Hand-over after the visit to the farm-machinery hire firm.

They want a spraying quadcopter drone to rent to growers by the week. Hirers are trained for a morning, land hard, and hand machines back dirty. The firm and its sister depots would take 2,000 a year.

What they need:

- Rated payload 40 kg, with 35 litres of liquid on board. Take-off mass must stay under 100 kg, where their operating approval ends.
- 8 minutes of hover at full load, so that a tank can be sprayed out and the machine flown home.
- At least 9 litres a minute in total. Liquids range from clear to gritty wettable powders. The pilot must be able to change droplet size from the remote control, because hirers lose and clog loose nozzles.
- Filling from either side with a 50 mm hose nozzle.
- With rotors turning, it stays inside their 2.8 m square landing mat. For transport it stands in a trailer 1.7 m wide inside, with no load-bearing joint that a hirer could forget to lock.
- It runs on the packs they already own and charge: 48 V, 20 Ah, 960 Wh, 240 A, 6.7 kg. Each is 136 by 182 mm in plan and 225 mm tall with its handle, and has guide grooves, latch pockets and recessed contacts.
- Landings at three times its own weight, level on all feet.
- Daily washing with a garden hose; dust, rain and crop chemicals all season.
- A bent leg changed at the depot with hand tools in half an hour.

Factory cost should not exceed €4,500 without packs. They compared us with a cheaper machine whose frame was scrap after one season, so they will pay for durability but not for show. Processes and suppliers are open.

# The design

**Lifting 40 kg for eight minutes**

I start with a budget of 45 kg dry with packs, so 85 kg at take-off, or 208 N per rotor. The landing mat limits the propellers. At 54 inches (1,372 mm), with 60 mm between neighbours, the span is 2 × 1,372 + 60 = 2,804 mm, which overruns the mat. With 47 inches (1,190 mm) the span is about 2.47 m, leaving room for a poor landing. Ideal hover power is then 1.82 kW per rotor. At 62% overall efficiency the four draw 11.8 kW. A 40-inch propeller would need about 13.8 kW and miss the eight minutes.

One pack cannot do it: 11.8 kW at 48 V is 246 A against its 240 A. Two hold 1,920 Wh, and using 86% of that gives 0.14 h, or 8.4 minutes.

Hover takes about 2,065 rpm and 12 N m at each shaft. I choose direct-drive outrunner motors rated at 13 N m and 26 N m peak; a gearbox would be one more thing to wear and wash. That rating holds up to about 92 kg of take-off mass, so 92 kg is my real limit, not 100. One rotor can reach 440 N at 3,000 rpm to right the aircraft. All four together are held by the packs' 480 A to about 1.6 times the weight.

Each motor leans 3° about its arm. The sideways part of its thrust, 208 N × sin 3° at 0.9 m, adds 10 N m of yaw to the 12 N m of reaction torque.

**Arms that do not fold**

Folding arms would pack smallest, but each hinge is a latch that a hirer can leave open, and it loosens. With fixed arms and only the blades folded, the machine is about 1.5 m wide, so it fits the trailer. The blades swing on 12 mm pins between two 7075 plates, and rotation straightens them.

The arm is a cantilever, 567 mm from collar to front motor. Peak thrust gives 440 N × 0.567 m = 250 N m. I allow half as much again for rough handling: 375 N m. Stiffness decides the tube, because the rotors turn at 25 Hz empty and 34 Hz full. A carbon tube 50 mm outside with a 4 mm wall has I = 154,000 mm⁴. At 110 GPa it gives 279 N/mm, and 44 Hz with 3.7 kg at its end. The same tube in aluminium gives 35 Hz, on top of full hover, and weighs 1.7 times as much. So carbon earns its cost here and in the blades, and nowhere else. Across the two lock-screw holes the mean stress is 72 MPa, even if the liner inside carries nothing; at the holes' edges it is at least three times that, which has still to be set against the laminate's strength.

The root passes through two bulkheads of a crossbeam, 85 mm apart. With 660 N at 600 mm from the outer one, that takes 5.3 kN and the inner one 4.7 kN. A die-cast collar with four M5 screws holds it and sets the 3° lean. Front and rear crossbeams are the same A380 casting, turned half round; rubber plugs close the openings that one end does not use. One die instead of two suits the cost aim. Die-cast side beams join them, with 6061 tie plates above and below. The same 660 N acts 550 mm from the plates' free length; over the 86 mm between them that puts up to 4.2 kN into each, if the side beams give no help.

**Tank, packs and legs**

The liquid changes the balance as it drains, so tank and packs both sit in the middle: the packs upright between the crossbeams, the tank beneath. Tapered ribs on the beams guide each pack, and a sprung slide latches it as it drops.

The tank is rotomoulded HDPE with a 4.5 mm wall. Blow moulding would be quicker per piece, but its larger tool is hard to justify for 2,000 a year. A recess between two front lobes takes the pumps. Two filler necks, 79 mm clear, serve either side.

The tank rests on two extruded sleeves that join front and rear legs. The legs are 32 × 2 mm 6061 tube, bent soft and then aged to T6. A landing at three times 85 kg puts 625 N on each foot. If the sleeve gave no help, that is 128 N m at the rail's mouth, or 96 MPa if all of it were bending. The legs' upper ends sit in two extruded rails, which hang from the crossbeams on eight M6 screws.

**Gritty liquid and droplet size**

Gear or diaphragm pumps would put seals or valves in the grit. In a peristaltic pump the liquid touches only a tube, and a roller always pinches it, so it also shuts the line. A 9 mm bore on a 44 mm circle holds 8.8 ml a turn. Less about a quarter for the rollers, at 780 rpm, that is 5.1 litres a minute from each of two pumps.

Pressure nozzles would have to be swapped to change droplets. I use a spinning disc under each rear rotor, in its downwash, so disc speed sets droplet size. Flinging 5 litres of water a minute off a 66 mm disc at 16,000 rpm takes 255 W, or 0.15 N m; the motor is rated at 0.16. A liquid of 40 kg in 35 litres is 14% heavier, and there the rating allows 4.6 litres a minute at full speed.

**Heat, leads and hoses**

Each speed controller sits in a finned die-cast case on its arm, just inboard of the motor and under the rotor. Each of its current shunts is a pair of the same value in parallel, with the current reading rescaled, because I estimate a single one near 195 °C against an allowed 150. A pair makes half the heat, so it would just reach the limit, with nothing in hand, once the board around it is at 105 °C: 105 + (195 − 105) / 2 = 150. Power leads, signal leads and the 12 × 8 mm spray hoses run mostly inside crossbeams, side ducts and arm tubes, where hirers cannot snag them; short runs at the pumps, the discs and the nose stay open. Spraying has its own fused supply and data bus, so a jammed pump does not disturb flight. On the small connection boards each kind of lead has its own plug size, so a battery feed cannot go where the trunk belongs.

**Making and mending it**

At 2,000 a year, dies pay for the structural and motor castings. These carry draft and are machined only at their fits, seating faces and holes. Covers and pump bodies are moulded in glass-filled nylon, hood and nose boxes in PC-ABS. Plates are stamped; the tray and pump bracket are cut and folded.

The frame is joined first, the arms are built complete and slid in, and leads are laid before the beams' floors close. Tank, rails, legs, tray and pumps form a second unit, screwed on from above. To change a leg, I take out the packs, part two hoses and two plugs, undo the eight screws, lower that unit, and pull two cross bolts.

**Against the brief**

- 40 kg payload: carried on the mass budget, but at the 91 kg below the motors have only about 1% of their rating in hand, so to be tested. 35 litres: the tank's rated fill, to be tested on the first moulding.
- Take-off under 100 kg: not shown yet. The budget gives 85 kg, but adding up the pieces suggests nearer 51 kg dry, so 91 kg, still inside the motors' 92. The first machine must be weighed with its stiffened arms and frame.
- 8 minutes: 8.4 at 85 kg, but about 7.6 at 91 kg, so missed as the pieces now add up. Before release the aircraft must lose at least 3.5 kg: at 87.5 kg, 8.4 × (85 / 87.5)^1.5 gives 8.0 minutes, still to be tested.
- 9 litres a minute: 10.2 calculated with water, 9.2 with the heaviest liquid at full disc speed. To be tested, as are droplet size and the pump tubes' wear with gritty powders.
- Filling from either side with a 50 mm nozzle: met, 79 mm clear.
- Mat and trailer: met, 2.47 m and about 1.5 m with the blades folded. The blades are the only joints a hirer moves for transport, and they need no lock.
- The firm's packs: two of them, met in outline, 182 mm long between beams 184 mm apart. Grooves, latch pockets and contacts must still be matched to a real pack.
- Landing at three times weight: legs calculate at 96 MPa at 85 kg, or 103 at 91 kg, against a yield of about 240; sleeves, tank and frame need a drop test.
- Washing, dust, rain and crop chemicals: to be tested. The motors are open for cooling, so their windings are coated with resin and their bearings are sealed. Oil-based sprays swell EPDM and silicone, so seals and hoses must be checked against the growers' chemicals, or changed.
- Leg change in half an hour: to be tested.
- Outlasting one season: not shown. The fatigue life of castings, arms and legs has to be worked out before release.
- €4,500: not costed; pieces and assembly must be priced before release. The shared crossbeam, the rotomoulded tank and keeping carbon to arms and blades serve it.

Two weak spots remain. The frame bends too, and I expect some whole-aircraft vibration modes inside the hover band; sideways, even a rigidly held arm is near 35 Hz. That is as close to full hover as the aluminium tube I turned down, and a cracked arm drops the aircraft, so before release arm tubes and frame must be stiffened, sideways and in twist, until the calculated modes clear the band. Whatever weight this adds must be saved elsewhere. Blades must stay in balanced pairs, and a ground vibration test comes before flight. The other is the controllers' current shunts: a failed controller drops the aircraft, so before release their temperature must be measured in a full hover, and shunts of lower resistance fitted if it passes 150 °C. The model still has the 3.5 kg to lose and the unstiffened arm tubes and frame.

design.py (build123d, millimetres) builds the pieces and their assembly, and ends with product, the parts list, where each made piece names the folder of its shop programs. Its other words: bodies: what moves as one, the first standing still; joins: how the copies of a body hold; joints: a tree, each at 0 in the pose drawn; stops: copies that meet at the end of a range; springs: their two ends; cables: drawn only; order: each copy with the way it comes from, and how far; show: about six seconds of the product at work; carries: the load of its use; yearly: how many are made in a year; spec: the ratings, loads, sizes and flows of such a product; drives: what moves each axis; tools: tool points with their payload; balances: it walks, flies, swims or balances. Part 1 of 4:

FILE: design.py
"""Agricultural spraying quadcopter: 35 litres, four rotors of 47 inch, two rotary atomizers. The nose points to -y."""

import math
from functools import cache

from build123d import *


# ---- Layout
ARM_Z, FRAME_Y = 395, 8  # height of the arm axes; middle of the frame
ROOT_X, ROOT_Y, ARM_ANGLE = 264, 216, 49  # where an arm leaves its collar, from the middle of the frame
FRONT_ARM, REAR_ARM = 567, 550  # collar to motor
ROLL = 3  # each motor leans about its arm, for yaw
PITCH = {3: 0.5, 4: 0.7, 5: 0.8, 6: 1, 8: 1.25}  # ISO 261

# ---- Frame
BEAM_IN, BEAM_OUT, BEAM_LOW, BEAM_TOP = 92, 134, -42, 41
BEAM_WALL, BEAM_DRAFT = 3, 1
SOCKET_W, BULKHEAD, INNER_BULKHEAD = 82, 7, -115
COLLAR_L, COLLAR_W, COLLAR_FLANGE, COLLAR_D = 30, 78, 7, (64, 56)
COLLAR_BOLTS, LOCK_AT, LOCK_R, LOCK_SUNK = 28, -10, 30.2, 1.4
COLLAR_RIBS, COLLAR_RIB_PITCH, COLLAR_RIB_H = 6, 12, 0.8  # on each side
SIDE_X, SIDE_H, SIDE_WEB, SIDE_RIM = 190, 64, 3, 10
SIDE_BOLTS, SIDE_BOLT_Z, SIDE_END = (-70, -100), 15, -58
VENT_AT, VENT_PITCH = -49, 14
LUG_Y, LUG_T = (80, 66), 6
WAY_D, WAY_X, WAY_Z = 40, 163, -3  # cable way into the side duct
PORT_X, HOSE_Z, UMBILICAL_Z, PORT_HOLE, PORT_THREAD = 52, -20, 12, 15, 14  # where the payload's hoses and leads plug in
HOSE_Y, HOSE_LANE, COUPLING_L = 119, (173.5, -8), 30  # the hose along the front crossbeam and in a duct
FLOOR_T, FLOOR_GAP, FLOOR_SCREW_IN = 1, 13, 3.3  # covers under the beams, between the rails
LOWER_TIE_T, LOWER_TIE_X, TIE_RIB_AT, TIE_RIB_X = 3, 203, -60, 191  # the ties carry the arms' moment from beam to beam
UPPER_TIE_T, UPPER_TIE_X, UPPER_TIE_Y, UPPER_TIE_WAIST = 4, (166, 208), 134, 172  # the waist lets a key at the rails' screws
ROOF_Y = (BEAM_IN + BEAM_OUT) / 2
DUCT_W, DUCT_H, DUCT_L, DUCT_WALL, DUCT_IN, DUCT_SCREWS = 30, 55, 110, 2, 19, 35
ANTENNA_AT, ANTENNA_BOLTS = -75, 17

# ---- Arms
TUBE_D, TUBE_IN, TUBE_TIP = 50, 123, 58
TUBE_WALL = 4  # carbon laminate, sized for stiffness
SEAT_D, SEAT_LEAD, SOCKET_BORE, COLLAR_BORE = 49.9, (0.4, 2), 50, 50.1  # the tube's ground root and its lead-in
LINER_L, LINER_BORE = 140, 34
PINS, PIN_D = (47, -29), 8
FEED_AT, FEED_D, HOSE_OUT_AT, HOSE_OUT_D, DROP_AT, GROMMET_D = -172, 26, -67, 24, -3, 10
MOUNT_HALF, MOUNT_PLATE, MOUNT_WALL, MOUNT_GAP, MOUNT_DRAFT = 32.5, 3, 2.5, 0.3, 1.5
MOUNT_BODY = [(55, 56), (-58, 56), (-75, 29), (-75, -4), (-52, -45), (52, -45), (62, -33), (62, 30)]
MOUNT_TRAY = [(-81, 29), (-81, 48), (-207, 48), (-207, -9), (-186, -9), (-175, 6), (-163, 7), (-155, 13), (-112, 13), (-105, 7), (-82, 6)]
MOUNT_REBATE, REBATE_DEPTH = [(-98, 2), (-110, 19), (-157, 19), (-170, 2)], 0.8
STRAP_AT, STRAP_W, STRAP_R = -197, 10, TUBE_D / 2 + 3.5
SADDLE_LOW, SADDLE_TOP = -45.5, TUBE_D / 2 + 3
COVER = [(58, 51), (42, 24), (-46, 24), (-55, 10), (-38, -27), (36, -27), (52, -43), (64, -35), (68, -20), (68, 26)]
COVER_PANEL = [(26, 12), (-20, 12), (-14, -14), (36, -14)]
COVER_H, COVER_WALL = 7.5, 2
FOOT_TOP, FOOT_WEB, FOOT_LEG, FOOT_LOW = 52, 6, 10, 31
FOOT_BOLT, FOOT_BOLT_Z = 26, 41
GUARD_W, GUARD_TOP, GUARD_LOW, GUARD_CORNER, GUARD_WALL = 95, 60, -66, 17, 2.5
GUARD_WAIST, GUARD_FLOOR = 83, 72
GUARD_FACE = [(98, 80), (98, 44), (GUARD_WAIST, 33), (GUARD_WAIST, -41), (92, -51), (92, -90)]
GUARD_TRIM = [(57, 120), (57, 55), (60, 51), (69, 27), (69, -21), (65, -36), (55, -47), (55, -130)]
BEZEL, BEZEL_FLOOR, BEZEL_SLOPE = (58, 76, 9), 81.5, 33
LENS_W, LENS_H, LENS_R, LENS_Z = 39, 70, 14, -4
LAMP_W, LAMP_H, LAMP_CORNER, LAMP_SCREWS, LAMP_LEAD = 26, 64, 11, 9, 24
BOARD_T = 1.6

# ---- Speed controller and flight controller: finned cases
ESC_AT, ESC_L, ESC_W, ESC_Z = -144, 124, 2 * (MOUNT_HALF - MOUNT_PLATE), TUBE_D / 2 + 3.5
ESC_EARS, ESC_EAR_Z = 48, -5.5
FC_L, FC_W, FC_Y, FC_Z = 150, 66, -224, 367
CASE_H, CASE_WALL, CASE_FIN, CASE_PITCH, CASE_LID = 21, 2.5, 6, 5.5, 2
CASE_SCREW_IN, ESC_BOARD, FC_BOARD = (9, 12), 12.5, 6  # the controller's capacitors hang under its board
PAD_AT, PAD_L, PAD_W, PAD_T = 26, 34, 38, 2.5  # gap pad over the transistors
FOAM_T, FOAM_FREE, FOAM_W = 1, 1.5, 3.5  # the cases' gaskets as squeezed and as cut
CUSHION_T, CUSHION_FREE, CUSHION_GRIP = 3, 3.5, 6  # the flight controller's cushions as squeezed and as moulded
LEAD_PITCH, PHASE_PADS, ESC_LAMP, LAMP_WAY = 9, 51.5, (45.5, 20.3), (4.5, 3)  # where leads meet the boards
POWER_AT, POWER_APART, SIGNAL_AT, FC_LEAD, FC_SENSORS = -26, 5.5, -34, 23, (-28, 7)

# ---- Motor, from the arm axis up
BELL_D, BELL_LOW, BELL_TOP, BELL_DECK, FIN_TOP, HUB_Z = 146, 77, 110, 112.5, 116, 123
RING_WALL, MAGNET_T, MAGNETS = 2.5, 2, 42
STATOR_D, STATOR_BORE, STATOR_Z, STATOR_H, SLOTS = 136, 96, 79, 27, 36
DISH_R, DISH_Z, DISH_RIM = 58, 63, (72, 76)
SHAFT_D, BEARING_D, BEARING_W, BEARING_Z = 17, 35, 10, (FOOT_TOP, 91)  # 6003
TOWER_TOP, MOTOR_BOLTS, PHASE_AT = 104, (25, 11), -39
SHAFT_HEAD, POST_D, CLIP_D, SHIM_T = (22, 3), 14, 12, 0.5  # groove to DIN 6799
FINS, COWL_D, COWL_T, COWL_SCREW_R = 18, (68, 138), 1, 44

# ---- Propeller
PLATE_T, PLATE_R, PIVOT, PLATE_BOLTS = 5, 21, 57, (18, 10)
ROOT_D, ROOT_H, WASHER_T = 38, 15, 1.6
PIVOT_D, THRUST_D, THRUST_T = 12, 20, 0.5  # a blade swings between two low-friction washers
DAMPER_T, DAMPER_FREE = 2, 2.5  # the rubber washer under them as squeezed and as bought
STOP_D, STOP_AT, FOLD = 5, (35.5, -11), (97.5, 132.5)  # the pin that stops a blade folding back; how far it folds back and forward
HUB_GAP = ROOT_H + 2 * THRUST_T + DAMPER_T
BLADE_Z = HUB_Z + PLATE_T + DAMPER_T + THRUST_T + ROOT_H / 2
ROTOR_R, PARKED = 595, (87, 85, 88, 90)
# radius, chord, leading edge ahead of the pivot, its height, pitch angle, thickness, thickness of the trailing edge
BLADE = [(66, 31, 15.5, 1.2, 5, 12, 8), (88, 38, 17.5, 4, 14, 10.5, 4), (112, 50, 21, 7.3, 21, 8.5, 1.5), (145, 78, 29, 11, 24, 7, 1), (180, 96, 35, 12, 22, 6.2, 1),
         (230, 95, 35, 11, 17.5, 5.5, 1), (290, 88, 33, 9, 14, 5, 1), (360, 77, 30, 7, 11.5, 4.5, 1), (440, 63, 25, 4.5, 9.5, 4, 1), (500, 52, 20, 2.5, 8.5, 3.4, 1),
         (545, 43, 16, 1.5, 8, 2.8, 1), (571, 36, 12, -2, 7.5, 2.4, 1), (ROTOR_R - 1, 20, 0, -15, 7, 2, 1)]

# ---- Atomizer, from the arm axis down
STALK_D, STALK_WALL, STALK_HALF, STALK_NECK = 24, 2.2, 14, 15
STALK_SCREWS = [(-36, -52), (36, -52), (-12, -174), (12, -174)]
CUP_D, CUP_TOP, CUP_DECK, CUP_LOW, CUP_FLANGE = 40, -190, -218, -238, (43, 2.5)
INLET_Z, INLET_X, CLIP_Z = -226, -34, -130
SPINNER_D, SPINNER_H, SPINNER_BOLTS, SPINDLE_D = 33, 35, 9.5, 4
CUP_WINDOW, CUP_LUG = 29, 8  # the deck is a ledge with two lugs, so that the feed washes and cools the motor's face
DISC_D, DISC_Z, DISC_RISE, DISC_RIBS = 66, -249, 4, 24
HOSE_D, SUCTION_D, HOSE_BORE, HOSE_R = 12, 14, 8, 36

# ---- Nose
HOOD_WALL, CREASE_X, CROWN, SHOULDER = 2.5, 62, 7, (56, 72)
HOOD_ROWS = [(-462, 303), (-440, 338), (-410, 373), (-370, 402), (-320, 426), (-260, 448), (-200, 467), (-140, 482), (-80, 489)]  # y, height of the crease
HOOD_PLAN = [(72, -457), (112, -423), (112, -60)]
HOOD_TRIM = [(-520, 318), (-452, 316), (-420, 307), (-381, 234), (-362, 221), (-325, 246), (-322, 362), (-293, 406), (-215, 441), (-160, 433), (-102, 448), (-91, 476), (-90, 497)]
HOOD_BOSSES, HOOD_BOSS_X = [(-292, 385), (-164, 430)], 22
NOSE_X, NOSE_D, NOSE_WALL, NOSE_BEND, NOSE_SLOPE = 88, 18, 1.5, 40, 36
NOSE_KNEE, NOSE_RUN, NOSE_TAIL = -46, 199, (18, 92)  # tail: slope, length
NOSE_BOLTS, STRAP_BOLTS, STRAP_Z = (72, 132), 18, -3
BOX_HALF, BOX_WALL = 95, 2.5
BOX_SIDE = [(-270, 407), (-262, 282), (-176, 345), (-183, 443)]
SENSOR_AT, SENSOR_RAKE, SENSOR_DEPTH, SENSOR_WALL = (-424.5, 275.5), 34, 36, 2.5
SENSOR_FRONT = [(102, -40), (102, 23), (69, 40)]
SENSOR_BOSSES, CAMERA_BOSSES, CAMERA_Y = (48, -18), 24, 3
RADAR_D, RADAR_Y, RADAR_Z = 76, -375, 203
HUB_W, HUB_H, HUB_DEPTH, HUB_WALL, HUB_BOLTS, HUB_BOARD, HUB_WAY = 76, 68, 22, 2, (29, 25), 12, 44
HUB_PORT, HUB_PORT_D = -14, 28
HUB_PLUGS = {"trunk": (0, 0), "feed": (12.2, 0), "antenna": (6.2, 12), "controller": (5.2, -12)}  # a pair each but the trunk
SPRAY_LEADS = {"umbilical": (7, 5.5, -4.5), "pump": (4, 6.5, 4.5), "level sensor": (4, 0, 9)}  # diameter and place in the payload hub's port

# ---- Batteries
PACK_X, PACK_W, PACK_L, PACK_LOW, PACK_SHOULDER, PACK_TOP = 69, 136, 182, 287, 465, 497
PLUG_X, PLUG_H, PLUG_BOLTS, PLUG_TAIL = PACK_X, 24, 27, 52
PACK_NOSE, CONTACTS, CONTACT_H = 475, (-12, 0, 12), 11
KEY_W, KEY_OUT, KEY_PLAY = 7, 7, 0.3  # a tapered rib on each crossbeam guides a pack
LATCH_L, LATCH_W, LATCH_H, LATCH_BITE, LATCH_TRAVEL, LATCH_THUMB = 57, 14, 13, 5, 7, 40  # from the pack's outer side
LATCH_TAB, LATCH_BOLTS, LATCH_WALL, LATCH_PLAY = (9, 26), (20, 16), 2.5, 0.25
LATCH_LAND, LATCH_POCKET = 1, 11  # heights of the nose under its ramp and of the pocket in the pack
SPRING_D, SPRING_WIRE, SPRING_FREE, SPRING_L = 6.5, 0.7, 40, 31
PACK_SIDE = PACK_X + PACK_W / 2
GUIDE_X, GUIDE_W, GUIDE_H = 149, 22, 79
TRAY_T, TRAY_R, TRAY_HALF, TRAY_SIDE, TRAY_END = 2, 3, 120, 314, 348
TRAY_BOLT_Y, TRAY_BOLT_Z = 74, 301

# ---- Payload
RAIL_X, RAIL_W, RAIL_Y, RAIL_WALL = 165, 37, (-88, 218), 2.2
LEG_D, LEG_WALL, LEG_BEND, LEG_TOP = 32, 2, 71, 327
SLEEVE_X, SLEEVE_Y, SLEEVE_Z, SLEEVE_L, SLEEVE_D = 223, 20, 96, 120, 38
SLEEVE_SLOT, SLEEVE_SLOT_Z, LEG_LEAD = (38, 8, 2), 107, 0.8
FEET_X, LEG_BOLTS, SLEEVE_BOLTS, TANK_BOLTS = 286, (-62, 185), 25, 37
FRONT_LEG = [(RAIL_X, -30, LEG_TOP), (RAIL_X, -117, LEG_TOP), (234, -390, 148), (FEET_X, -290, LEG_D / 2),
             (FEET_X, -146, LEG_D / 2), (SLEEVE_X, -74, SLEEVE_Z), (SLEEVE_X, SLEEVE_Y - 1, SLEEVE_Z)]
REAR_LEG = [(RAIL_X, 155, LEG_TOP), (RAIL_X, 298, LEG_TOP), (234, 434, 142), (FEET_X, 342, LEG_D / 2),
            (FEET_X, 186, LEG_D / 2), (SLEEVE_X, 114, SLEEVE_Z), (SLEEVE_X, SLEEVE_Y + 1, SLEEVE_Z)]
TANK_LOW, TANK_TOP, TANK_WALL, TANK_R = 76, 283, 4.5, 14
TANK_STEP = SLEEVE_Z + SLEEVE_D / 2
TANK_SIDE = [(212, TANK_TOP), (268, 222), (268, 137), (240, TANK_STEP)]
TANK_END = [(-194, TANK_TOP), (-280, 205), (-280, 158), (-230, TANK_LOW), (184, TANK_LOW), (245, 165), (245, 235), (196, TANK_TOP)]
TANK_CORNERS = [[(268, -166, 222), (268, -166, 137), (185, -275, 180)], [(268, 134, 222), (268, 134, 137), (195, 240, 180)],
                [(196, -128, TANK_TOP), (262, -174, 208), (176, -262, 210)]]
RECESS_X, RECESS_Y, BELLY_X = 103, -92, 190
NECK_AT, NECK_LEAN, NECK_TOP, NECK_BLEND = (223, 10, 222), 20, 122, 6
NECK_D, NECK_H, MOUTH_D, CAP_PITCH, CAP_RELIEF = 108, 20, 86, 3, 5  # necks spin-welded on and threads cut
SUMP_Y, SUMP_D, SUMP_H, DRAIN_D, OUTLET_Z = -30, 60, 34, 46, 62
GAUGE_Y, GAUGE_D = 147, 22
CAP_WALL, GASKET_T, GASKET_FREE = 2.5, 2, 2.5  # gaskets as squeezed and as bought

# ---- Pumps
PUMP_X, PUMP_Y, PUMP_Z, PUMP_HALF, PUMP_WALL = 38, -142, 160, 17, 3
TRACK_R, PUMP_FRONT, SQUEEZE_D, SQUEEZE_BORE, PORT_Y = 28.5, -40, 13, 9, -54  # the elbows' barbs end well outside the rollers' path
LOOP_R = TRACK_R - SQUEEZE_D / 2
ROLLER_D, ROLLER_H, ROLLER_PIN, NEEDLE_D, PUMP_SHAFT = 14, 18, 5, 9, 8  # two needle bearings HK0509 in each roller
ROTOR_HALF, CHEEK_T, CLAMP_AT, CLAMP_W = 14, 4.5, -34, 5
PINCH = 3.4  # between roller and track: the tube's two walls less 15 %
ROLLER_R = TRACK_R - PINCH - ROLLER_D / 2
PUMP_SCREWS, GEAR_BOLTS, GEAR_D, GEAR_L = [(-33, -22), (33, -22), (-23, 25), (23, 25)], 12, 42, 80
GEAR_PILOT, PILOT_PLAY, PUMP_SPIGOT_D, PUMP_SPIGOT_H = 22, 0.1, 25, 1.8  # a spigot centres the track on the gear motor's pilot
SHELF_T, SHELF_W, PAYLOAD_HUB_Z = 2, 130, 300


# ---------------------------------------------------------------- Features

CUT, COMMON = Mode.SUBTRACT, Mode.INTERSECT
SIDE, END = Plane.XZ, Plane.YZ  # sketches of (x, z), rising toward -y; of (y, z), rising toward +x
UP, DOWN = (0, 0, 1), (0, 0, -1)


def sin(degrees):
    return math.sin(math.radians(degrees))


def cos(degrees):
    return math.cos(math.radians(degrees))


def tan(degrees):
    return math.tan(math.radians(degrees))


def rect(w, h, x=0, y=0):
    return [(x - w / 2, y - h / 2), (x + w / 2, y - h / 2), (x + w / 2, y + h / 2), (x - w / 2, y + h / 2)]


def octagon(w, h, corner, y=0):
    return both_sides([(w / 2 - corner, y - h / 2), (w / 2, y - h / 2 + corner), (w / 2, y + h / 2 - corner), (w / 2 - corner, y + h / 2)])


def both_sides(points):
    return [*points, *((-p[0], *p[1:]) for p in reversed(points))]


def four(x, y):
    return [(x, y), (-x, y), (-x, -y), (x, -y)]


def path(points, radii, closed=False):
    """Straights through the points, with a tangent arc at each corner."""
    points, corners = [Vector(p) for p in points], []
    for k, (p, r) in enumerate(zip(points, radii)):
        if not r or not closed and k in (0, len(points) - 1):
            corners.append([p])
            continue
        a, b = (points[k - 1] - p).normalized(), (points[(k + 1) % len(points)] - p).normalized()
        half = a.get_angle(b) / 2
        corners.append([p + a * (r / tan(half)), p + (a + b).normalized() * (r / sin(half) - r), p + b * (r / tan(half))] if half < 89.99 else [p])
    edges = []
    for k, corner in enumerate(corners):
        if len(corner) == 3:
            edges.append(Edge.make_three_point_arc(*corner))
        if (closed or k < len(corners) - 1) and (corner[-1] - (after := corners[(k + 1) % len(corners)][0])).length > 1e-5:
            edges.append(Edge.make_line(corner[-1], after))
    return Wire(edges)


def outline(points, r=0, inset=0, z=0, on=Plane.XY):
    """A sketch through (x, y) or (x, y, radius), with every side moved in by inset."""
    if sum(a[0] * b[1] - b[0] * a[1] for a, b in zip(points, [*points[1:], points[0]])) < 0:
        points = points[::-1]
    flat, moved, radii = [Vector(p[0], p[1], z) for p in points], [], []
    for k, p in enumerate(flat):
        a, b = (p - flat[k - 1]).normalized(), (flat[(k + 1) % len(flat)] - p).normalized()
        moved.append(on.from_local_coords(p + Vector(-a.Y - b.Y, a.X + b.X) * (inset / (1 + a.dot(b)))))
        radius = points[k][2] if len(points[k]) > 2 else r
        radii.append(radius and max(radius - math.copysign(1, a.cross(b).Z) * inset, 0.3))
    return Face(path(moved, radii, closed=True))


def drafted(points, z0, z1, draft=1, r=0, inset=0, on=Plane.XY, edge=0):
    """An outline extruded from z0 to z1, narrowing by the draft; edge rounds its far end."""
    ends = [outline(points, r, inset + abs(z - z0) * tan(draft), z, on) for z in (z0, z1)]
    solid = Solid.make_loft([end.outer_wire() for end in ends], ruled=True) if draft else Solid.extrude(ends[0], on.z_dir * (z1 - z0))
    return solid.fillet(edge, solid.faces().sort_by(Axis(on.origin, on.z_dir))[-(z1 > z0)].edges()) if edge else solid


def turned(profile, on=Plane.XY):
    """A profile of (radius, height) or (radius, height, corner radius), revolved about the plane's normal."""
    return on * Solid.revolve(outline(profile, on=Plane.XZ), 360, Axis.Z)


def post(d, z0, z1, at=(0, 0), draft=0, on=Plane.XY):
    """A round boss or core pin of d at z0, narrowing toward z1."""
    return turned([(0, z0), (d / 2, z0), (d / 2 - abs(z1 - z0) * tan(draft), z1), (0, z1)], Plane(on.location * Pos(*at)))


def cored(d, z0, z1, at=(0, 0), on=Plane.XY):
    """A hole that a pin of the mould leaves: d at z1, widening toward z0."""
    return post(d, z1, z0, at, -0.7, on)


def ring(d, bore, z0, z1):
    return turned([(bore / 2, z0), (d / 2, z0), (d / 2, z1), (bore / 2, z1)])


def slab(xs, ys, zs):
    return Solid.make_box(*(abs(b - a) for a, b in (xs, ys, zs)), Plane((min(xs), min(ys), min(zs))))


def piped(points, bend, d, bore):
    """A tube along straights and bends."""
    start = Plane(points[0], z_dir=Vector(points[1]) - Vector(points[0]))
    section = Face(Wire.make_circle(d / 2, start), [Wire.make_circle(bore / 2, start)])
    return Solid.sweep(section, path(points, bend if isinstance(bend, list) else [bend] * len(points)))


def drilled(at, along, d, depth, **more):
    return dict(at=tuple(Vector(at)), along=tuple(Vector(along).normalized()), d=d, depth=depth, **more)


def tapped(at, along, size, depth):
    return drilled(at, along, round(size - PITCH[size], 1), depth + 3 * PITCH[size], tap=size, tap_depth=depth)


def drill(holes):
    """Cuts drilled, countersunk and tapped holes."""
    cutters = []
    for hole in holes:
        r, depth = hole["d"] / 2, hole["depth"]
        wide, deep = hole.get("tap", hole.get("ream", hole["d"])) / 2, hole.get("tap_depth")
        mouth = [(sink / 2, -2), (sink / 2, 0), (wide, sink / 2 - wide)] if (sink := hole.get("countersink")) else [(wide, -1)]
        shank = [(wide, deep), (r, deep), (r, depth)] if deep else [(wide, depth)]
        cutters.append(turned([(0, mouth[0][1]), *mouth, *shank, (0, depth + r / tan(59))], Plane(hole["at"], z_dir=hole["along"])))
    add(cutters, mode=CUT)


def spot(place, x=0, y=0, z=0):
    return (place * Pos(x, y, z)).position


def way(place, x=0, y=0, z=1):
    return spot(place, x, y, z) - place.position


def seat(hole, above=0):
    """Where a screw's head bears, so far before the mouth of its hole."""
    out = -Vector(hole["along"])
    return Plane(Vector(hole["at"]) + out * above, z_dir=out).location


def mirrored(shape, plane):
    with BuildPart() as p:
        add(shape.mirror(plane))
    return p.part


# ---------------------------------------------------------------- Frame

def socket(side):
    """An arm's place on the crossbeam: x along the arm from the collar's end."""
    return Pos(side * ROOT_X, ROOT_Y) * Rot(0, 0, 90 - side * (90 - ARM_ANGLE))


def flank(side):
    """The drafted outer wall of an arm socket: z out of it, y up, x = 0 at the collar's end."""
    return socket(side) * Pos(0, -side * SOCKET_W / 2, BEAM_LOW) * Rot(0, 0, 90 - side * 90) * Rot(90 - BEAM_DRAFT, 0, 0) * Pos(0, -BEAM_LOW)


BEAM_FACE = Pos(0, BEAM_OUT, BEAM_LOW) * Rot(0, 0, 180) * Rot(90 - BEAM_DRAFT, 0, 0) * Pos(0, -BEAM_LOW)  # the outer wall: z out of it, y up


def socket_corner(y, across):
    """Where a line along the arm, so far beside it, reaches y."""
    along = (y - ROOT_Y - across * cos(ARM_ANGLE)) / sin(ARM_ANGLE)
    return (spot(socket(1), along, across).X, y)


def beam_plan(end):
    tips = [tuple(spot(socket(1), end, across))[:2] for across in (-SOCKET_W / 2, SOCKET_W / 2)]
    return both_sides([(*socket_corner(BEAM_IN, -SOCKET_W / 2), 6), (*tips[0], 5), (*tips[1], 5), (*socket_corner(BEAM_OUT, SOCKET_W / 2), 8)])


CAST_END = 2 - COLLAR_L  # the sockets' ends with their stock


@cache
def crossbeam_body():
    with BuildPart() as p:
        add(drafted(beam_plan(CAST_END), BEAM_LOW, BEAM_TOP, BEAM_DRAFT, edge=3.4))
        add([drafted(rect(KEY_W, 2 * KEY_OUT, x, BEAM_IN), BEAM_LOW, BEAM_TOP - 4, BEAM_DRAFT, r=2, edge=0.5) for x in (PACK_X, -PACK_X)])
        for x in (-RAIL_X, RAIL_X):
            add(drafted(rect(24, 40, x, BEAM_IN - 14), BEAM_LOW, BEAM_LOW + LUG_T, 2, r=5))
            for rib in (-10, 10):
                add(drafted(rect(3.5, 30, x + rib, BEAM_IN - 11), BEAM_LOW + 1, BEAM_LOW + 18,
                            2) & drafted([(BEAM_IN - 30, BEAM_LOW), (BEAM_IN + 6, BEAM_LOW), (BEAM_IN + 6, BEAM_LOW + 20)], x - 20, x + 20, 0, on=END))
    return p.part


def on_socket(along, across):
    return tuple(spot(socket(1), along, across))[:2]


RIB_SCREW, ROOF_WINDOW = SOCKET_W / 2 - 5, (40, 22)
UPPER_TIE_SCREWS = [(198, 117), (175, 106), (175, 121)]
LOWER_TIE_SCREWS = [(TIE_RIB_X, BEAM_IN + 5), *(on_socket(x, -RIB_SCREW) for x in SIDE_BOLTS), on_socket(TIE_RIB_AT, RIB_SCREW)]


def roof_screws():
    plugs = [(side * PLUG_X + x, ROOF_Y) for side in (1, -1) for x in (PLUG_BOLTS, -PLUG_BOLTS)]
    guides = [(side * GUIDE_X, ROOF_Y + 8) for side in (1, -1)]
    antennas = [tuple(spot(socket(side), ANTENNA_AT + x))[:2] for side in (1, -1) for x in (ANTENNA_BOLTS, -ANTENNA_BOLTS)]
    return plugs, guides, antennas, both_sides(UPPER_TIE_SCREWS)


@cache
def crossbeam_casting():
    roof = BEAM_TOP - BEAM_WALL
    with BuildPart() as room:
        add(drafted(beam_plan(CAST_END), BEAM_LOW, roof, BEAM_DRAFT, inset=BEAM_WALL))
        for side in (1, -1):  # bulkheads that carry the arm, and ribs behind tapped holes
            on = Plane(socket(side))
            add(drafted(rect(20, 100, 10 - COLLAR_L - BULKHEAD), roof + 1, BEAM_LOW - 1, 0.6, on=on), mode=CUT)
            add(drafted(rect(BULKHEAD, SOCKET_W, INNER_BULKHEAD - BULKHEAD / 2), roof + 1, BEAM_LOW - 1, 0.6, on=on), mode=CUT)
            ribs = [*((x, -side) for x in SIDE_BOLTS), (TIE_RIB_AT, side)]
            add([drafted(rect(13.4, 26, x, wall * (SOCKET_W / 2 + 2)), roof + 1, BEAM_LOW - 1, 1, r=3, on=on) for x, wall in ribs], mode=CUT)
            add(drafted(rect(13.4, 26, side * TIE_RIB_X, BEAM_IN - 2), roof + 1, BEAM_LOW - 1, 1, r=3), mode=CUT)
            add([drafted(rect(12, 20, side * x, BEAM_OUT + 2), roof + 1, BEAM_LOW - 1, 1, r=3) for x in (HUB_BOLTS[0], NOSE_X - STRAP_BOLTS, NOSE_X + STRAP_BOLTS)], mode=CUT)
        add([post(12, roof + 1, roof - 4, at, 3) for group in roof_screws() for at in group], mode=CUT)
    with BuildPart() as p:
        add(crossbeam_body())
        add(room.part, mode=CUT)
        for side in (1, -1):
            add(drafted(rect(*ROOF_WINDOW, side * PLUG_X, ROOF_Y), roof - 1, BEAM_TOP + 1, 3, r=4), mode=CUT)
    return p.part


def collar_holes(side):
    place = socket(side) * Rot(-side * ROLL, 0, 0)
    return [tapped(spot(place, -COLLAR_L, y, z), way(place, -1, 0, 0), 5, BULKHEAD + 2) for y, z in four(COLLAR_BOLTS, COLLAR_BOLTS)]


def side_holes(side):
    return [tapped(spot(flank(side), side * x, z), -way(flank(side)), 5, 14) for x in SIDE_BOLTS for z in (SIDE_BOLT_Z, -SIDE_BOLT_Z)]


BEAM_FLOOR_SCREWS = both_sides([(x, BEAM_OUT - FLOOR_SCREW_IN) for x in (HUB_BOLTS[0], NOSE_X + STRAP_BOLTS)])


def crossbeam_holes():
    inward = -way(BEAM_FACE)
    plugs, guides, antennas, ties = roof_screws()
    holes = [tapped((*at, BEAM_TOP), DOWN, 5, 9) for at in plugs + guides] + [tapped((*at, BEAM_TOP), DOWN, 4, 9) for at in antennas]
    holes += [tapped(spot(BEAM_FACE, x, y), inward, 4, 10) for x, y in four(*HUB_BOLTS)]
    holes += [tapped((*at, BEAM_TOP), DOWN, 5, 9.5) for at in ties] + [tapped((*at, BEAM_LOW), UP, 5, 10.5) for at in both_sides(LOWER_TIE_SCREWS)]
    holes += [tapped((*at, BEAM_LOW), UP, 3, 8) for at in BEAM_FLOOR_SCREWS]
    holes += [drilled(spot(BEAM_FACE), inward, HUB_WAY, 5)]
    for side in (1, -1):
        holes += side_holes(side) + [tapped(spot(BEAM_FACE, side * NOSE_X + x, STRAP_Z), inward, 5, 10) for x in (STRAP_BOLTS, -STRAP_BOLTS)]
        holes += [drilled(spot(BEAM_FACE, side * PORT_X, z), inward, PORT_HOLE, 5) for z in (HOSE_Z, UMBILICAL_Z)]
        holes += [drilled((side * WAY_X, BEAM_IN, WAY_Z), (0, 1, 0), WAY_D, 5)]
        holes += [drilled((side * RAIL_X, y, BEAM_LOW + LUG_T), DOWN, 6.6, LUG_T + 1) for y in LUG_Y]
        holes += [drilled(spot(socket(side), ANTENNA_AT, 0, BEAM_TOP), DOWN, 10, 5)]
        holes += [drilled(spot(flank(side), side * VENT_AT, k * VENT_PITCH), -way(flank(side)), 7, 5) for k in range(-2, 3)]
    return holes


COAX_WAY = (13, 30, GROMMET_D)  # across, up and diameter of the antenna lead's hole in the inner bulkhead


def coax_way(side):
    return side * COAX_WAY[0], COAX_WAY[1]


def make_crossbeam():
    with BuildPart() as p:
        add(crossbeam_casting())
        for side in (1, -1):
            along = Plane(socket(side) * END.location)
            add(drafted(rect(100, 100), -COLLAR_L, 0, 0, on=along), mode=CUT)
            add(post(SOCKET_BORE, 0, INNER_BULKHEAD - BULKHEAD - 1, on=along), mode=CUT)
            add(post(SOCKET_BORE + 2, -COLLAR_L, -COLLAR_L - 2, draft=45, on=along), mode=CUT)
            add(post(COAX_WAY[2], 0, INNER_BULKHEAD - BULKHEAD - 1, coax_way(side), on=along), mode=CUT)
            drill(collar_holes(side))
        drill(crossbeam_holes())
    return p.part


def floor_edge(x):
    """A floor's edge beside a rail, from the inner wall to the socket's."""
    knee = socket_corner(BEAM_OUT, SOCKET_W / 2)
    return [(x, BEAM_IN, 3), (x, knee[1] + (x - knee[0]) * tan(ARM_ANGLE), 3)]


BEAM_FLOOR = both_sides([*floor_edge(RAIL_X - FLOOR_GAP), (*socket_corner(BEAM_OUT, SOCKET_W / 2), 8)])


def both_beams(points):
    return [*points, *((x, -y, *rest) for x, y, *rest in reversed(points))]


TIE_KNEE = floor_edge(RAIL_X + FLOOR_GAP)[1][1] + 3 / cos(ARM_ANGLE)
LOWER_TIE = both_beams([(LOWER_TIE_X, BEAM_IN - 13, 20), *((*on_socket(-COLLAR_L, y / 2), 3) for y in (-SOCKET_W - 6, SOCKET_W + 6)), (RAIL_X + FLOOR_GAP, TIE_KNEE, 3)])
UPPER_TIE = both_beams([*((x, UPPER_TIE_Y, 8) for x in UPPER_TIE_X[::-1]), (UPPER_TIE_X[0], BEAM_IN + 6, 8), (UPPER_TIE_WAIST, BEAM_IN - 4, 8),
                        (UPPER_TIE_WAIST, LATCH_TAB[1], 4), (PACK_SIDE + LATCH_TAB[0], LATCH_TAB[1], 4)])


def plate(corners, screws, d, t):
    with BuildPart() as p:
        with BuildSketch():
            add(outline(corners))
            with Locations(*screws):
                Circle(d / 2, mode=CUT)
        extrude(amount=t, dir=UP)
    return p.part


BEAM_FLOOR_PLATE = (BEAM_FLOOR, BEAM_FLOOR_SCREWS, 3.4, FLOOR_T)
LOWER_TIE_PLATE = (LOWER_TIE, both_beams(LOWER_TIE_SCREWS), 5.3, LOWER_TIE_T)
UPPER_TIE_PLATE = (UPPER_TIE, both_beams([*UPPER_TIE_SCREWS, (PACK_SIDE + LATCH_BOLTS[0], LATCH_BOLTS[1])]), 5.3, UPPER_TIE_T)


def make_beam_floor():
    return plate(*BEAM_FLOOR_PLATE)


def make_lower_tie():
    return plate(*LOWER_TIE_PLATE)


def make_upper_tie():
    return plate(*UPPER_TIE_PLATE)


def side_beam_plan(out):
    """All that lies inside the side beam's inner face, or so far out of it."""
    across = -SOCKET_W / 2
    knee = (SIDE_X, ROOT_Y + across / cos(ARM_ANGLE) - (ROOT_X - SIDE_X) * tan(ARM_ANGLE))
    far = tuple(spot(socket(1), 120, across))[:2]
    points = [(*knee, 12), far, (600, far[1]), (600, -far[1]), (far[0], -far[1]), (knee[0], -knee[1], 12)]
    return slab((100, 400), (-260, 260), (-70, 70)) - drafted(points, BEAM_LOW - 30, 80, -BEAM_DRAFT, inset=out + 30 * tan(BEAM_DRAFT))


@cache
def side_beam_casting():
    reach = spot(socket(1), SIDE_END, -SOCKET_W / 2).Y
    with BuildPart() as pockets:
        for y0, y1 in ((-reach + 4, -56), (-53, -1.5), (1.5, 53), (56, reach - 4)):
            add(drafted(rect(y1 - y0, SIDE_H - 6, (y0 + y1) / 2), SIDE_X, 290, -0.6, r=5, inset=1.5 * (abs(y0 + y1) > 100), on=END))
        add(side_beam_plan(SIDE_WEB), mode=CUT)
    with BuildPart() as p:
        add(drafted(rect(2 * reach + 3, SIDE_H + 2), SIDE_X - 3, 290, 0.6, r=6, on=END))
        add(side_beam_plan(SIDE_RIM), mode=COMMON)
        add(side_beam_plan(0), mode=CUT)
        add(pockets.part, mode=CUT)
    return p.part


def side_beam_holes():
    places = [(flank(1), 1), (Rot(0, 0, 180) * flank(-1), -1)]
    return [drilled(spot(place, side * x, z, SIDE_WEB), -way(place), 5.5, SIDE_WEB + 1) for place, side in places for x in SIDE_BOLTS for z in (SIDE_BOLT_Z, -SIDE_BOLT_Z)]


def make_side_beam():
    with BuildPart() as p:
        add(side_beam_casting())
        drill(side_beam_holes())
    return p.part


# An angle whose foot passes the lower tie when the payload is lowered; the side beam is the duct's other wall
DUCT = [(u - DUCT_IN, z) for u, z in ((0, 0), (DUCT_W, 0), (DUCT_W, DUCT_WALL), (DUCT_WALL, DUCT_WALL), (DUCT_WALL, DUCT_H), (0, DUCT_H))]
DUCT_HOLES = [drilled((x, 0, DUCT_WALL), DOWN, 4.5, 3) for x in (DUCT_SCREWS, -DUCT_SCREWS)]


def make_cable_duct():
    with BuildPart() as p:
        extrude(outline(DUCT, on=END), DUCT_L / 2, both=True)
        drill(DUCT_HOLES)
    return p.part


# ---------------------------------------------------------------- Arms

@cache
def collar_body(stock=0):
    """z along the arm, from the collar's end."""
    with BuildPart() as p:
        add(drafted(octagon(COLLAR_W, COLLAR_W, 10), -COLLAR_L - stock, COLLAR_FLANGE - COLLAR_L, 2, r=4, edge=1.5))
        add(turned([(0, -COLLAR_L), (COLLAR_D[0] / 2, -COLLAR_L), (COLLAR_D[1] / 2, 0, 2), (0, 0)]))
        crest = turned([(0, -COLLAR_L), (COLLAR_D[0] / 2 + COLLAR_RIB_H, -COLLAR_L), (COLLAR_D[1] / 2 + COLLAR_RIB_H, 0), (0, 0)])
        for middle in (0, 180):
            with PolarLocations(0, COLLAR_RIBS, middle - COLLAR_RIB_PITCH * (COLLAR_RIBS - 1) / 2, COLLAR_RIB_PITCH * COLLAR_RIBS):
                add(drafted(rect(8, 3, COLLAR_D[0] / 2 - 2), COLLAR_FLANGE - COLLAR_L - 1, LOCK_AT, 1.5) & crest)
    return p.part


def collar_casting():
    with BuildPart() as p:
        add(collar_body(0.5))
        add(post(TUBE_D - 0.6, -COLLAR_L - 1, 1, draft=1), mode=CUT)
    return p.part


COLLAR_HOLES = [drilled((x, y, COLLAR_FLANGE - COLLAR_L), DOWN, 5.5, COLLAR_FLANGE + 1) for x, y in four(COLLAR_BOLTS, COLLAR_BOLTS)]
LOCK_HOLES = [drilled((0, side * LOCK_R, LOCK_AT), (0, -side, 0), 5.5, 10, countersink=11.3 + 2 * LOCK_SUNK) for side in (1, -1)]


def make_root_collar():
    with BuildPart() as p:
        add(collar_body(0.5))
        add(post(120, -COLLAR_L, -COLLAR_L - 2), mode=CUT)
        add(turned([(0, 1), (COLLAR_BORE / 2, 1), (COLLAR_BORE / 2, 1 - COLLAR_L), (COLLAR_BORE / 2 + 1, -COLLAR_L), (0, -COLLAR_L)]), mode=CUT)
        drill(COLLAR_HOLES + LOCK_HOLES)
    return p.part


def tube_holes(arm):
    r = TUBE_D / 2
    holes = [drilled((x, -r, 0), (0, 1, 0), PIN_D + 0.1, TUBE_D + 1) for x in PINS] + [drilled((FEED_AT, 0, r), DOWN, FEED_D, 12)]
    holes += [drilled((LOCK_AT - arm, 0, side * r), (0, 0, -side), 5.5, 5) for side in (1, -1)]
    return holes + [drilled((x, 0, -r), UP, d, 8) for x, d in ((HOSE_OUT_AT, HOSE_OUT_D), (DROP_AT, GROMMET_D)) if arm == REAR_ARM]


def tube_seat(arm):
    """Radius and place along the ground root."""
    end = -arm - TUBE_IN
    return [(SEAT_D / 2 - SEAT_LEAD[0], end), (SEAT_D / 2, end + SEAT_LEAD[1]), (SEAT_D / 2, -arm), (TUBE_D / 2, SEAT_LEAD[1] - arm)]


def arm_tube(arm):
    """x along the arm, from the motor."""
    # An outer glass ply keeps the carbon off the aluminium
    with BuildPart() as p:
        with BuildSketch(END.offset(TUBE_TIP)):
            Circle(TUBE_D / 2)
            Circle(TUBE_D / 2 - TUBE_WALL, mode=CUT)
        extrude(amount=-(TUBE_TIP + arm + TUBE_IN))
        add(turned([*tube_seat(arm), (TUBE_D, SEAT_LEAD[1] - arm), (TUBE_D, -arm - TUBE_IN)], END), mode=CUT)
        drill(tube_holes(arm))
    return p.part


def make_front_arm_tube():
    return arm_tube(FRONT_ARM)


def make_rear_arm_tube():
    return arm_tube(REAR_ARM)


LINER_D = TUBE_D - 2 * TUBE_WALL - 0.4  # leaves a bond line in the carbon tube
LINER_HOLES = [tapped((0, side * LINER_D / 2, TUBE_IN + LOCK_AT), (0, -side, 0), 5, 6) for side in (1, -1)]


def make_arm_liner():
    with BuildPart() as p:
        add(ring(LINER_D, LINER_BORE, 0, LINER_L))
        chamfer(p.edges().filter_by(GeomType.CIRCLE).group_by(SortBy.RADIUS)[-1], 0.4)
        drill(LINER_HOLES)
    return p.part


@cache
def mount_plate():
    with BuildPart() as p:
        add(drafted([*MOUNT_BODY[:3], *MOUNT_TRAY, *MOUNT_BODY[3:]], MOUNT_GAP, MOUNT_HALF, MOUNT_DRAFT, r=3, on=SIDE, edge=1.2))
        add(drafted(MOUNT_REBATE, MOUNT_HALF - REBATE_DEPTH, MOUNT_HALF + 1, -30, r=3, on=SIDE), mode=CUT)
    return p.part


@cache
def mount_strap():
    """The band that goes round the tube under the controller's inner end."""
    wide = MOUNT_HALF - 1.3
    section = [(0, 0), (0, -STRAP_R), (-15, 0.6 - STRAP_R, 22), (-wide, -7), (-wide, 0)]
    return (drafted(rect(STRAP_W, 80, STRAP_AT), MOUNT_GAP, MOUNT_HALF, MOUNT_DRAFT, on=SIDE) & drafted(section, STRAP_AT - 9, STRAP_AT + 9, 0, on=END)) - mount_plate()


def mount_body():
    """The half on the arm's -y side."""
    return mount_plate() + mount_strap()


@cache
def make_right_mount():
    inside = MOUNT_HALF - MOUNT_PLATE
    notches = [rect(74, 12, 0, 56), rect(26, 12, PHASE_AT - 2, 56), rect(30, 26, -70, 31), rect(12, 11, 62, 26.5), rect(2 * STALK_NECK + 0.4, 12, 0, -45), rect(26, 34, -55, -36)]
    with BuildPart() as room:
        add(drafted(MOUNT_BODY, MOUNT_GAP, inside, MOUNT_DRAFT, r=5, inset=MOUNT_WALL, on=SIDE))
        add(drafted(rect(150, 120, -151, 10), 0, inside, MOUNT_DRAFT, on=SIDE))
        add([drafted(rect(4.5, high, x, z), inside + 1, 0, MOUNT_DRAFT, on=SIDE)
             for x, high, z in (*((x, SADDLE_TOP - SADDLE_LOW, (SADDLE_TOP + SADDLE_LOW) / 2) for x in PINS), (STRAP_AT, 26, 0))], mode=CUT)  # saddles on the tube
        add([post(15, inside + 1, TUBE_D / 2 + 0.5, (x, 0), 2, SIDE) for x in PINS], mode=CUT)
        for notch, deep in zip(notches, (24, 16, 16, 6, STALK_HALF + 0.3, 7.5)):  # for motor, leads, stalk and hose
            add(drafted(notch, 0, deep, MOUNT_DRAFT, on=SIDE))
    with BuildPart() as p:
        add(mount_plate())
        add(room.part, mode=CUT)
        add(mount_strap())
        add(post(TUBE_D, -220, 80, on=END), mode=CUT)
        holes = [(PIN_D + 0.1, x, 0) for x in PINS] + [(8.6, x, FOOT_BOLT_Z) for x in (FOOT_BOLT, -FOOT_BOLT)]
        holes += [(4.5, ESC_AT + x, ESC_Z + ESC_EAR_Z) for x in (ESC_EARS, -ESC_EARS)]
        add([cored(d, 21, MOUNT_HALF + 0.1, (x, z), SIDE) for d, x, z in holes], mode=CUT)
    return p.part


def make_left_mount():
    return mirrored(make_right_mount(), Plane.XZ)


@cache
def cover_body():
    top = MOUNT_HALF + COVER_H
    with BuildPart() as p:
        add(drafted(COVER, MOUNT_HALF, top, 14, r=5, on=SIDE, edge=1))
        add(drafted(COVER_PANEL, top + 1, top - 0.7, 30, r=4, on=SIDE), mode=CUT)
    return p.part


@cache
def make_right_cover():
    under = MOUNT_HALF + COVER_H - COVER_WALL - 0.4
    with BuildPart() as p:
        add(cover_body())
        add(drafted(COVER, MOUNT_HALF, under, 14, r=5, inset=COVER_WALL, on=SIDE), mode=CUT)
        add([post(11, under + 0.5, MOUNT_HALF, (x, 0), 2, SIDE) for x in PINS])
        add([cored(4.4, 30, 41, (x, 0), SIDE) for x in PINS], mode=CUT)
    return p.part


def make_left_cover():
    return mirrored(make_right_cover(), Plane.XZ)


def guard_body(wall=0):
    front = octagon(GUARD_W, GUARD_TOP - GUARD_LOW, GUARD_CORNER, (GUARD_TOP + GUARD_LOW) / 2)
    with BuildPart() as p:
        add(drafted(front, 50, 106, 2, r=9, inset=wall, on=END))
        add(drafted([(20, 80), *((*corner, 4) for corner in GUARD_FACE), (20, -90)], -60, 60, 0, inset=wall, on=SIDE), mode=COMMON)
        add(drafted([(20, -60), (78, -60), (110, -26), (110, 26), (78, 60), (20, 60)], -80, 80, 0, inset=wall), mode=COMMON)
        add(drafted(octagon(*BEZEL, LENS_Z), BEZEL_FLOOR - wall, 104, -BEZEL_SLOPE, r=4, inset=-wall / 2, on=END), mode=CUT)
        add(drafted(rect(LENS_W + 0.6, LENS_H + 0.6, 0, LENS_Z), GUARD_FLOOR - wall, GUARD_WAIST + 8, -1, r=LENS_R + 0.3, inset=-wall, on=END), mode=CUT)
    return p.part


def guard_trim():
    return drafted([*GUARD_TRIM, (-20, GUARD_TRIM[-1][1]), (-20, GUARD_TRIM[0][1])], -120, 120, 0, on=SIDE)

@cache
def guard_moulding():
    back, plug = GUARD_FLOOR - GUARD_WALL, TUBE_D / 2 - TUBE_WALL - 0.35
    with BuildPart() as p:
        add(guard_body())
        add(guard_body(GUARD_WALL), mode=CUT)
        add(guard_trim(), mode=CUT)
        add(turned([(plug - 2.6, back + 1), (plug + 0.1, back + 1), (plug - 0.3, 37), (plug - 1, 36), (plug - 2.2, 36)], END))  # spigot in the tube
        for z in (LAMP_SCREWS, -LAMP_SCREWS):
            add(post(5, back + 1, GUARD_FLOOR + 2, (0, z), 1, END))
            add(post(5, back + 1, back - 4, (0, z), 1, END))
            add(post(1.7, back - 5, GUARD_FLOOR + 3, (0, z), on=END), mode=CUT)
        add(post(5, back - 1, GUARD_FLOOR + 1, (0, LAMP_LEAD), on=END), mode=CUT)
    return p.part


GUARD_HOLES = [drilled((PINS[0], -TUBE_D / 2, 0), (0, 1, 0), PIN_D + 0.1, TUBE_D)]


def make_tip_guard():
    with BuildPart() as p:
        add(guard_moulding())
        drill(GUARD_HOLES)
    return p.part


def lens_body():
    return drafted(rect(LENS_W, LENS_H, 0, LENS_Z), GUARD_FLOOR, GUARD_WAIST + 1, 1, r=LENS_R, on=END, edge=2.5)


def make_lamp_lens():
    with BuildPart() as p:
        add(lens_body())
        add(drafted(rect(LENS_W, LENS_H, 0, LENS_Z), GUARD_FLOOR, GUARD_WAIST - 1, 1, r=LENS_R, inset=2, on=END, edge=0.8), mode=CUT)
    return p.part


def board(w, h, corner, holes, d):
    with BuildPart() as p:
        with BuildSketch():
            RectangleRounded(w, h, corner)
            with Locations(*holes):
                Circle(d / 2, mode=CUT)
        extrude(amount=BOARD_T)
    return p.part


LAMP_HOLES = [(0, z - LENS_Z) for z in (LAMP_SCREWS, -LAMP_SCREWS)]


def make_lamp_board():
    return board(LAMP_W, LAMP_H, LAMP_CORNER, LAMP_HOLES, 2.4)


# ---------------------------------------------------------------- Finned cases: z = 0 is the rim

ESC, FC = (ESC_L, ESC_W, ESC_BOARD), (FC_L, FC_W, FC_BOARD)
LID_LOW, FEED_X, FC_LEAD_Z = -FOAM_T - CASE_LID, FEED_AT - ESC_AT, FC_BOARD + BOARD_T + 2.7
PHASE_WAY = both_sides([(16, 0), (15.2, ESC_BOARD + 2)])
POWER_D, PHASE_D, SIGNAL_D, LAMP_D = 7, 6, 4, 1.8  # leads; a seal's holes are a twentieth smaller
GRIP = 0.95


def case_screws(length, width):
    return four(length / 2 - CASE_SCREW_IN[0], width / 2 - CASE_SCREW_IN[1])


@cache
def case_body(length, width, level):
    with BuildPart() as p:
        add(drafted(rect(length, width), 0, CASE_H, 1, r=4, edge=2))
        with GridLocations(CASE_PITCH, 0, int((length - 10) / CASE_PITCH), 1):
            add(drafted(rect(2.4, width - 6), CASE_H - 0.5, CASE_H + CASE_FIN, 3))
        if (top := level + BOARD_T + 10) > CASE_H:  # over the lid's screws
            add([post(6.4, CASE_H - 0.5, top, at, 3) for at in case_screws(length, width)])
    return p.part


@cache
def case_casting(length, width, level):
    roof, board_top = CASE_H - CASE_WALL, level + BOARD_T
    with BuildPart() as room:
        add(drafted(rect(length, width), 0, roof, 1, r=4, inset=CASE_WALL))
        add([post(8, roof + 1, board_top, at, 2) for at in case_screws(length, width)], mode=CUT)
        if (length, width, level) == ESC:  # takes the transistors' heat
            add(drafted(rect(PAD_L + 1, PAD_W + 1, PAD_AT), roof + 1, board_top + PAD_T, 3, r=1), mode=CUT)
            add(drafted(PHASE_WAY, length / 2 - 6, length / 2 + 1, 0, on=END))
    with BuildPart() as p:
        add(case_body(length, width, level))
        add(room.part, mode=CUT)
    return p.part


def case_holes(length, width, level):
    holes = [tapped((x, y, level + BOARD_T), UP, 3, 6.2) for x, y in case_screws(length, width)]
    return holes + [drilled((0, width / 2, FC_LEAD_Z), (0, -1, 0), GROMMET_D, 4)] * ((length, width, level) == FC)


def finned_case(*size):
    with BuildPart() as p:
        add(case_casting(*size))
        drill(case_holes(*size))
    return p.part


def case_lid(length, width, level):
    with BuildPart() as p:
        add(drafted(rect(length, width), -FOAM_T, LID_LOW, 2, r=4))
        for at in case_screws(length, width):
            add(post(7, -FOAM_T - 1, level, at, 1))
            add(cored(3.3, level + 1, LID_LOW - 1, at), mode=CUT)
    return p.part


def gasket(length, width, r):
    with BuildPart() as p:
        with BuildSketch():
            RectangleRounded(length, width, r)
            RectangleRounded(length - 2 * FOAM_W, width - 2 * FOAM_W, r - 2, mode=CUT)
        extrude(amount=FOAM_FREE)
    return p.part


ESC_GASKET, FC_GASKET, HUB_GASKET = (ESC_L, ESC_W, 4), (FC_L, FC_W, 4), (HUB_W, HUB_H, 6)


def case_board_size(length, width):
    return length - 8, width - 9


def make_controller_housing():
    return finned_case(*ESC)


def controller_lid_casting():
    with BuildPart() as p:
        add(case_lid(*ESC))
        add([drafted(rect(12, 6, x, y), LID_LOW + 0.5, ESC_EAR_Z - 5.5, 1) for x, y in four(ESC_EARS, ESC_W / 2 - 3.05)])
        add(post(FEED_D, LID_LOW, 0, (FEED_X, 0), -3), mode=CUT)
    return p.part


EAR_HOLES = [tapped((x, y, ESC_EAR_Z), (0, -y, 0), 4, 7.5) for x, y in four(ESC_EARS, ESC_W / 2)]


def make_controller_lid():
    with BuildPart() as p:
        add(controller_lid_casting())
        drill(EAR_HOLES)
    return p.part


def make_controller_gasket():
    return gasket(*ESC_GASKET)


def make_phase_seal():
    """Fills the notch in the controller's end, round the motor's and the lamp's leads."""
    end, plug = ESC_L / 2, [(y, max(z, 0.25)) for y, z in PHASE_WAY]
    holes = [(PHASE_D, k * LEAD_PITCH, ESC_BOARD - PHASE_D / 2) for k in (-1, 0, 1)] + [(LAMP_D, side * LAMP_WAY[0], LAMP_WAY[1]) for side in (1, -1)]
    with BuildPart() as p:
        add(drafted(plug, end, end - 3, 1, inset=-0.25, on=END))
        add(drafted(plug, end, end + 1.5, 2, r=0.5, inset=-1.5, on=END))
        add([post(GRIP * d, end - 4, end + 2, at, on=END) for d, *at in holes], mode=CUT)
    return p.part


BOOT_LOW = TUBE_D / 2 - TUBE_WALL - 5.5 - ESC_Z


def boot_body():
    return post(FEED_D + 0.7, -FOAM_T, BOOT_LOW, (FEED_X, 0), 1)


def make_feed_boot():
    """Seals the leads in the controller's lid, and lines their hole in the arm."""
    holes = [(POWER_D, POWER_AT, POWER_APART), (POWER_D, POWER_AT, -POWER_APART), (SIGNAL_D, SIGNAL_AT, 0)]
    with BuildPart() as p:
        add(boot_body())
        add(post(FEED_D - 3, BOOT_LOW, -FOAM_T - 3, (FEED_X, 0), 1), mode=CUT)
        add([post(GRIP * d, 0, -6, at) for d, *at in holes], mode=CUT)
    return p.part


def make_controller_board():
    return board(*case_board_size(*ESC[:2]), 2, case_screws(*ESC[:2]), 3.2)


def make_flight_case():
    return finned_case(*FC)


FC_GROMMETS, BREATHER_AT = [(FC_SENSORS[0], side * FC_SENSORS[1]) for side in (1, -1)], (10, -14)


def make_flight_lid():
    with BuildPart() as p:
        add(case_lid(*FC))
        add([post(d, 0, LID_LOW - 1, at) for d, at in (*((GROMMET_D, at) for at in FC_GROMMETS), (3, BREATHER_AT))], mode=CUT)
    return p.part


def make_flight_gasket():
    return gasket(*FC_GASKET)


def make_flight_board():
    return board(*case_board_size(*FC[:2]), 2, case_screws(*FC[:2]), 3.2)


CUSHION_FROM, CASE_END = FC_L / 2 - CUSHION_GRIP, rect(FC_W, CASE_H - LID_LOW, 0, (CASE_H + LID_LOW) / 2)


def cushion_body():
    return drafted(CASE_END, CUSHION_FROM, FC_L / 2 + CUSHION_FREE, 0.6, r=1, inset=-CUSHION_FREE, on=END)


def make_flight_cushion():
    """A cup on each end of the flight controller; the box's halves squeeze it from five sides."""
    with BuildPart() as p:
        add(cushion_body())
        add(drafted(CASE_END, CUSHION_FROM, FC_L / 2, 0.6, r=1, on=END), mode=CUT)
    return p.part


# ---------------------------------------------------------------- Motors: z from the arm axis

FOOT_HALF = MOUNT_HALF - MOUNT_PLATE
FOOT = both_sides([(FOOT_HALF, FOOT_TOP, 2), (FOOT_HALF, FOOT_LOW, 2), (FOOT_HALF - FOOT_LEG, FOOT_LOW, 2), (FOOT_HALF - FOOT_LEG, FOOT_TOP - FOOT_WEB, 2)])
FOOT_LENGTH = 2 * FOOT_BOLT + 16
FOOT_HOLES = [drilled((x, y, FOOT_TOP), DOWN, 6.6, FOOT_WEB + 1) for x, y in four(*MOTOR_BOLTS)] + [drilled((0, 0, FOOT_TOP), DOWN, 30, FOOT_WEB + 1)]
FOOT_HOLES += [tapped((x, y, FOOT_BOLT_Z), (0, -y, 0), 8, FOOT_LEG + 3) for x, y in four(FOOT_BOLT, FOOT_HALF)]


def make_motor_foot():
    with BuildPart() as p:
        extrude(outline(FOOT, on=END), FOOT_LENGTH / 2, both=True)
        drill(FOOT_HOLES)
    return p.part


DECK = DISH_Z + 2.5  # top of the base's floor
LIP_D, STOCK, STATOR_SEAT = 30, 0.5, STATOR_BORE + 0.08  # shrink fit


@cache
def base_casting():
    r, seat_r, tower = BELL_D / 2, STATOR_BORE / 2, BEARING_D / 2 + 4
    low, lip = FOOT_TOP - STOCK, BEARING_Z[1] + BEARING_W
    with BuildPart() as p:
        add(turned([(tower, DISH_Z), (DISH_R, DISH_Z, 3), (r - 0.1, DISH_RIM[0], 2), (r, DISH_RIM[1]), (r - 2.5, DISH_RIM[1]),
                    (r - 2.6, DISH_RIM[0] + 1.4), (DISH_R - 0.8, DECK), (tower, DECK)]))
        add(turned([(BEARING_D / 2 - 0.4, low), (tower + 0.6, low), (tower + 1, DISH_Z + 1), (tower, TOWER_TOP), (LIP_D / 2 - 0.6, TOWER_TOP),
                    (LIP_D / 2 - 0.5, lip - STOCK), (BEARING_D / 2 - 1.1, lip - STOCK)]))
        add(turned([(seat_r - 3.6, DECK - 1), (seat_r + 2.3, DECK - 1), (seat_r + 2, STATOR_Z + STOCK),
                    (seat_r + 0.9, STATOR_Z + STOCK), (seat_r + 0.4, TOWER_TOP), (seat_r - 2.8, TOWER_TOP)]))
        with PolarLocations(0, 6, 30):
            add(drafted(rect(seat_r - tower + 2, 3.2, (seat_r + tower) / 2 - 0.5), DECK - 1, TOWER_TOP - 6, 1))
        for at in four(*MOTOR_BOLTS):
            boss = [(tower - 2, -6), (math.hypot(*at) + 6, -6, 5.9), (math.hypot(*at) + 6, 6, 5.9), (tower - 2, 6)]
            add([drafted(boss, DISH_Z + 1, z, 1.5, on=Plane((0, 0, 0), x_dir=(*at, 0), z_dir=UP)) for z in (low, DECK + 3)])
            add(post(4.4, low, DECK + 4, at, 0.7), mode=CUT)
        add(drafted(rect(14, 28, 1 - seat_r), DECK, TOWER_TOP + 1, -1.5), mode=CUT)  # the phase leads' way to the winding
        add(drafted(rect(9, 24, PHASE_AT), DISH_Z - 1, DECK, 2, r=3), mode=CUT)
        with PolarLocations(0, 12, 15):  # cooling air
            add(drafted(rect(5, 18, 53.5), DISH_Z - 1, DECK, 2, r=2), mode=CUT)
    return p.part


BASE_HOLES = [tapped((x, y, FOOT_TOP), UP, 6, 19) for x, y in four(*MOTOR_BOLTS)]


def make_motor_base():
    lip = BEARING_Z[1] + BEARING_W
    with BuildPart() as p:
        add(base_casting())
        add(turned([(0, FOOT_TOP - 2), (40, FOOT_TOP - 2), (40, FOOT_TOP), (BEARING_D / 2 + 0.5, FOOT_TOP), (BEARING_D / 2, FOOT_TOP + 0.5),
                    (BEARING_D / 2, lip), (LIP_D / 2, lip), (LIP_D / 2, TOWER_TOP + 1), (0, TOWER_TOP + 1)]), mode=CUT)
        add(turned([(STATOR_SEAT / 2, STATOR_Z), (55, STATOR_Z), (55, TOWER_TOP + 1), (STATOR_SEAT / 2 - 1.5, TOWER_TOP + 1), (STATOR_SEAT / 2, TOWER_TOP - 0.5)]), mode=CUT)
        drill(BASE_HOLES)
    return p.part


SPACER = (BEARING_D - 0.2, LIP_D, BEARING_Z[1] - BEARING_Z[0] - BEARING_W)
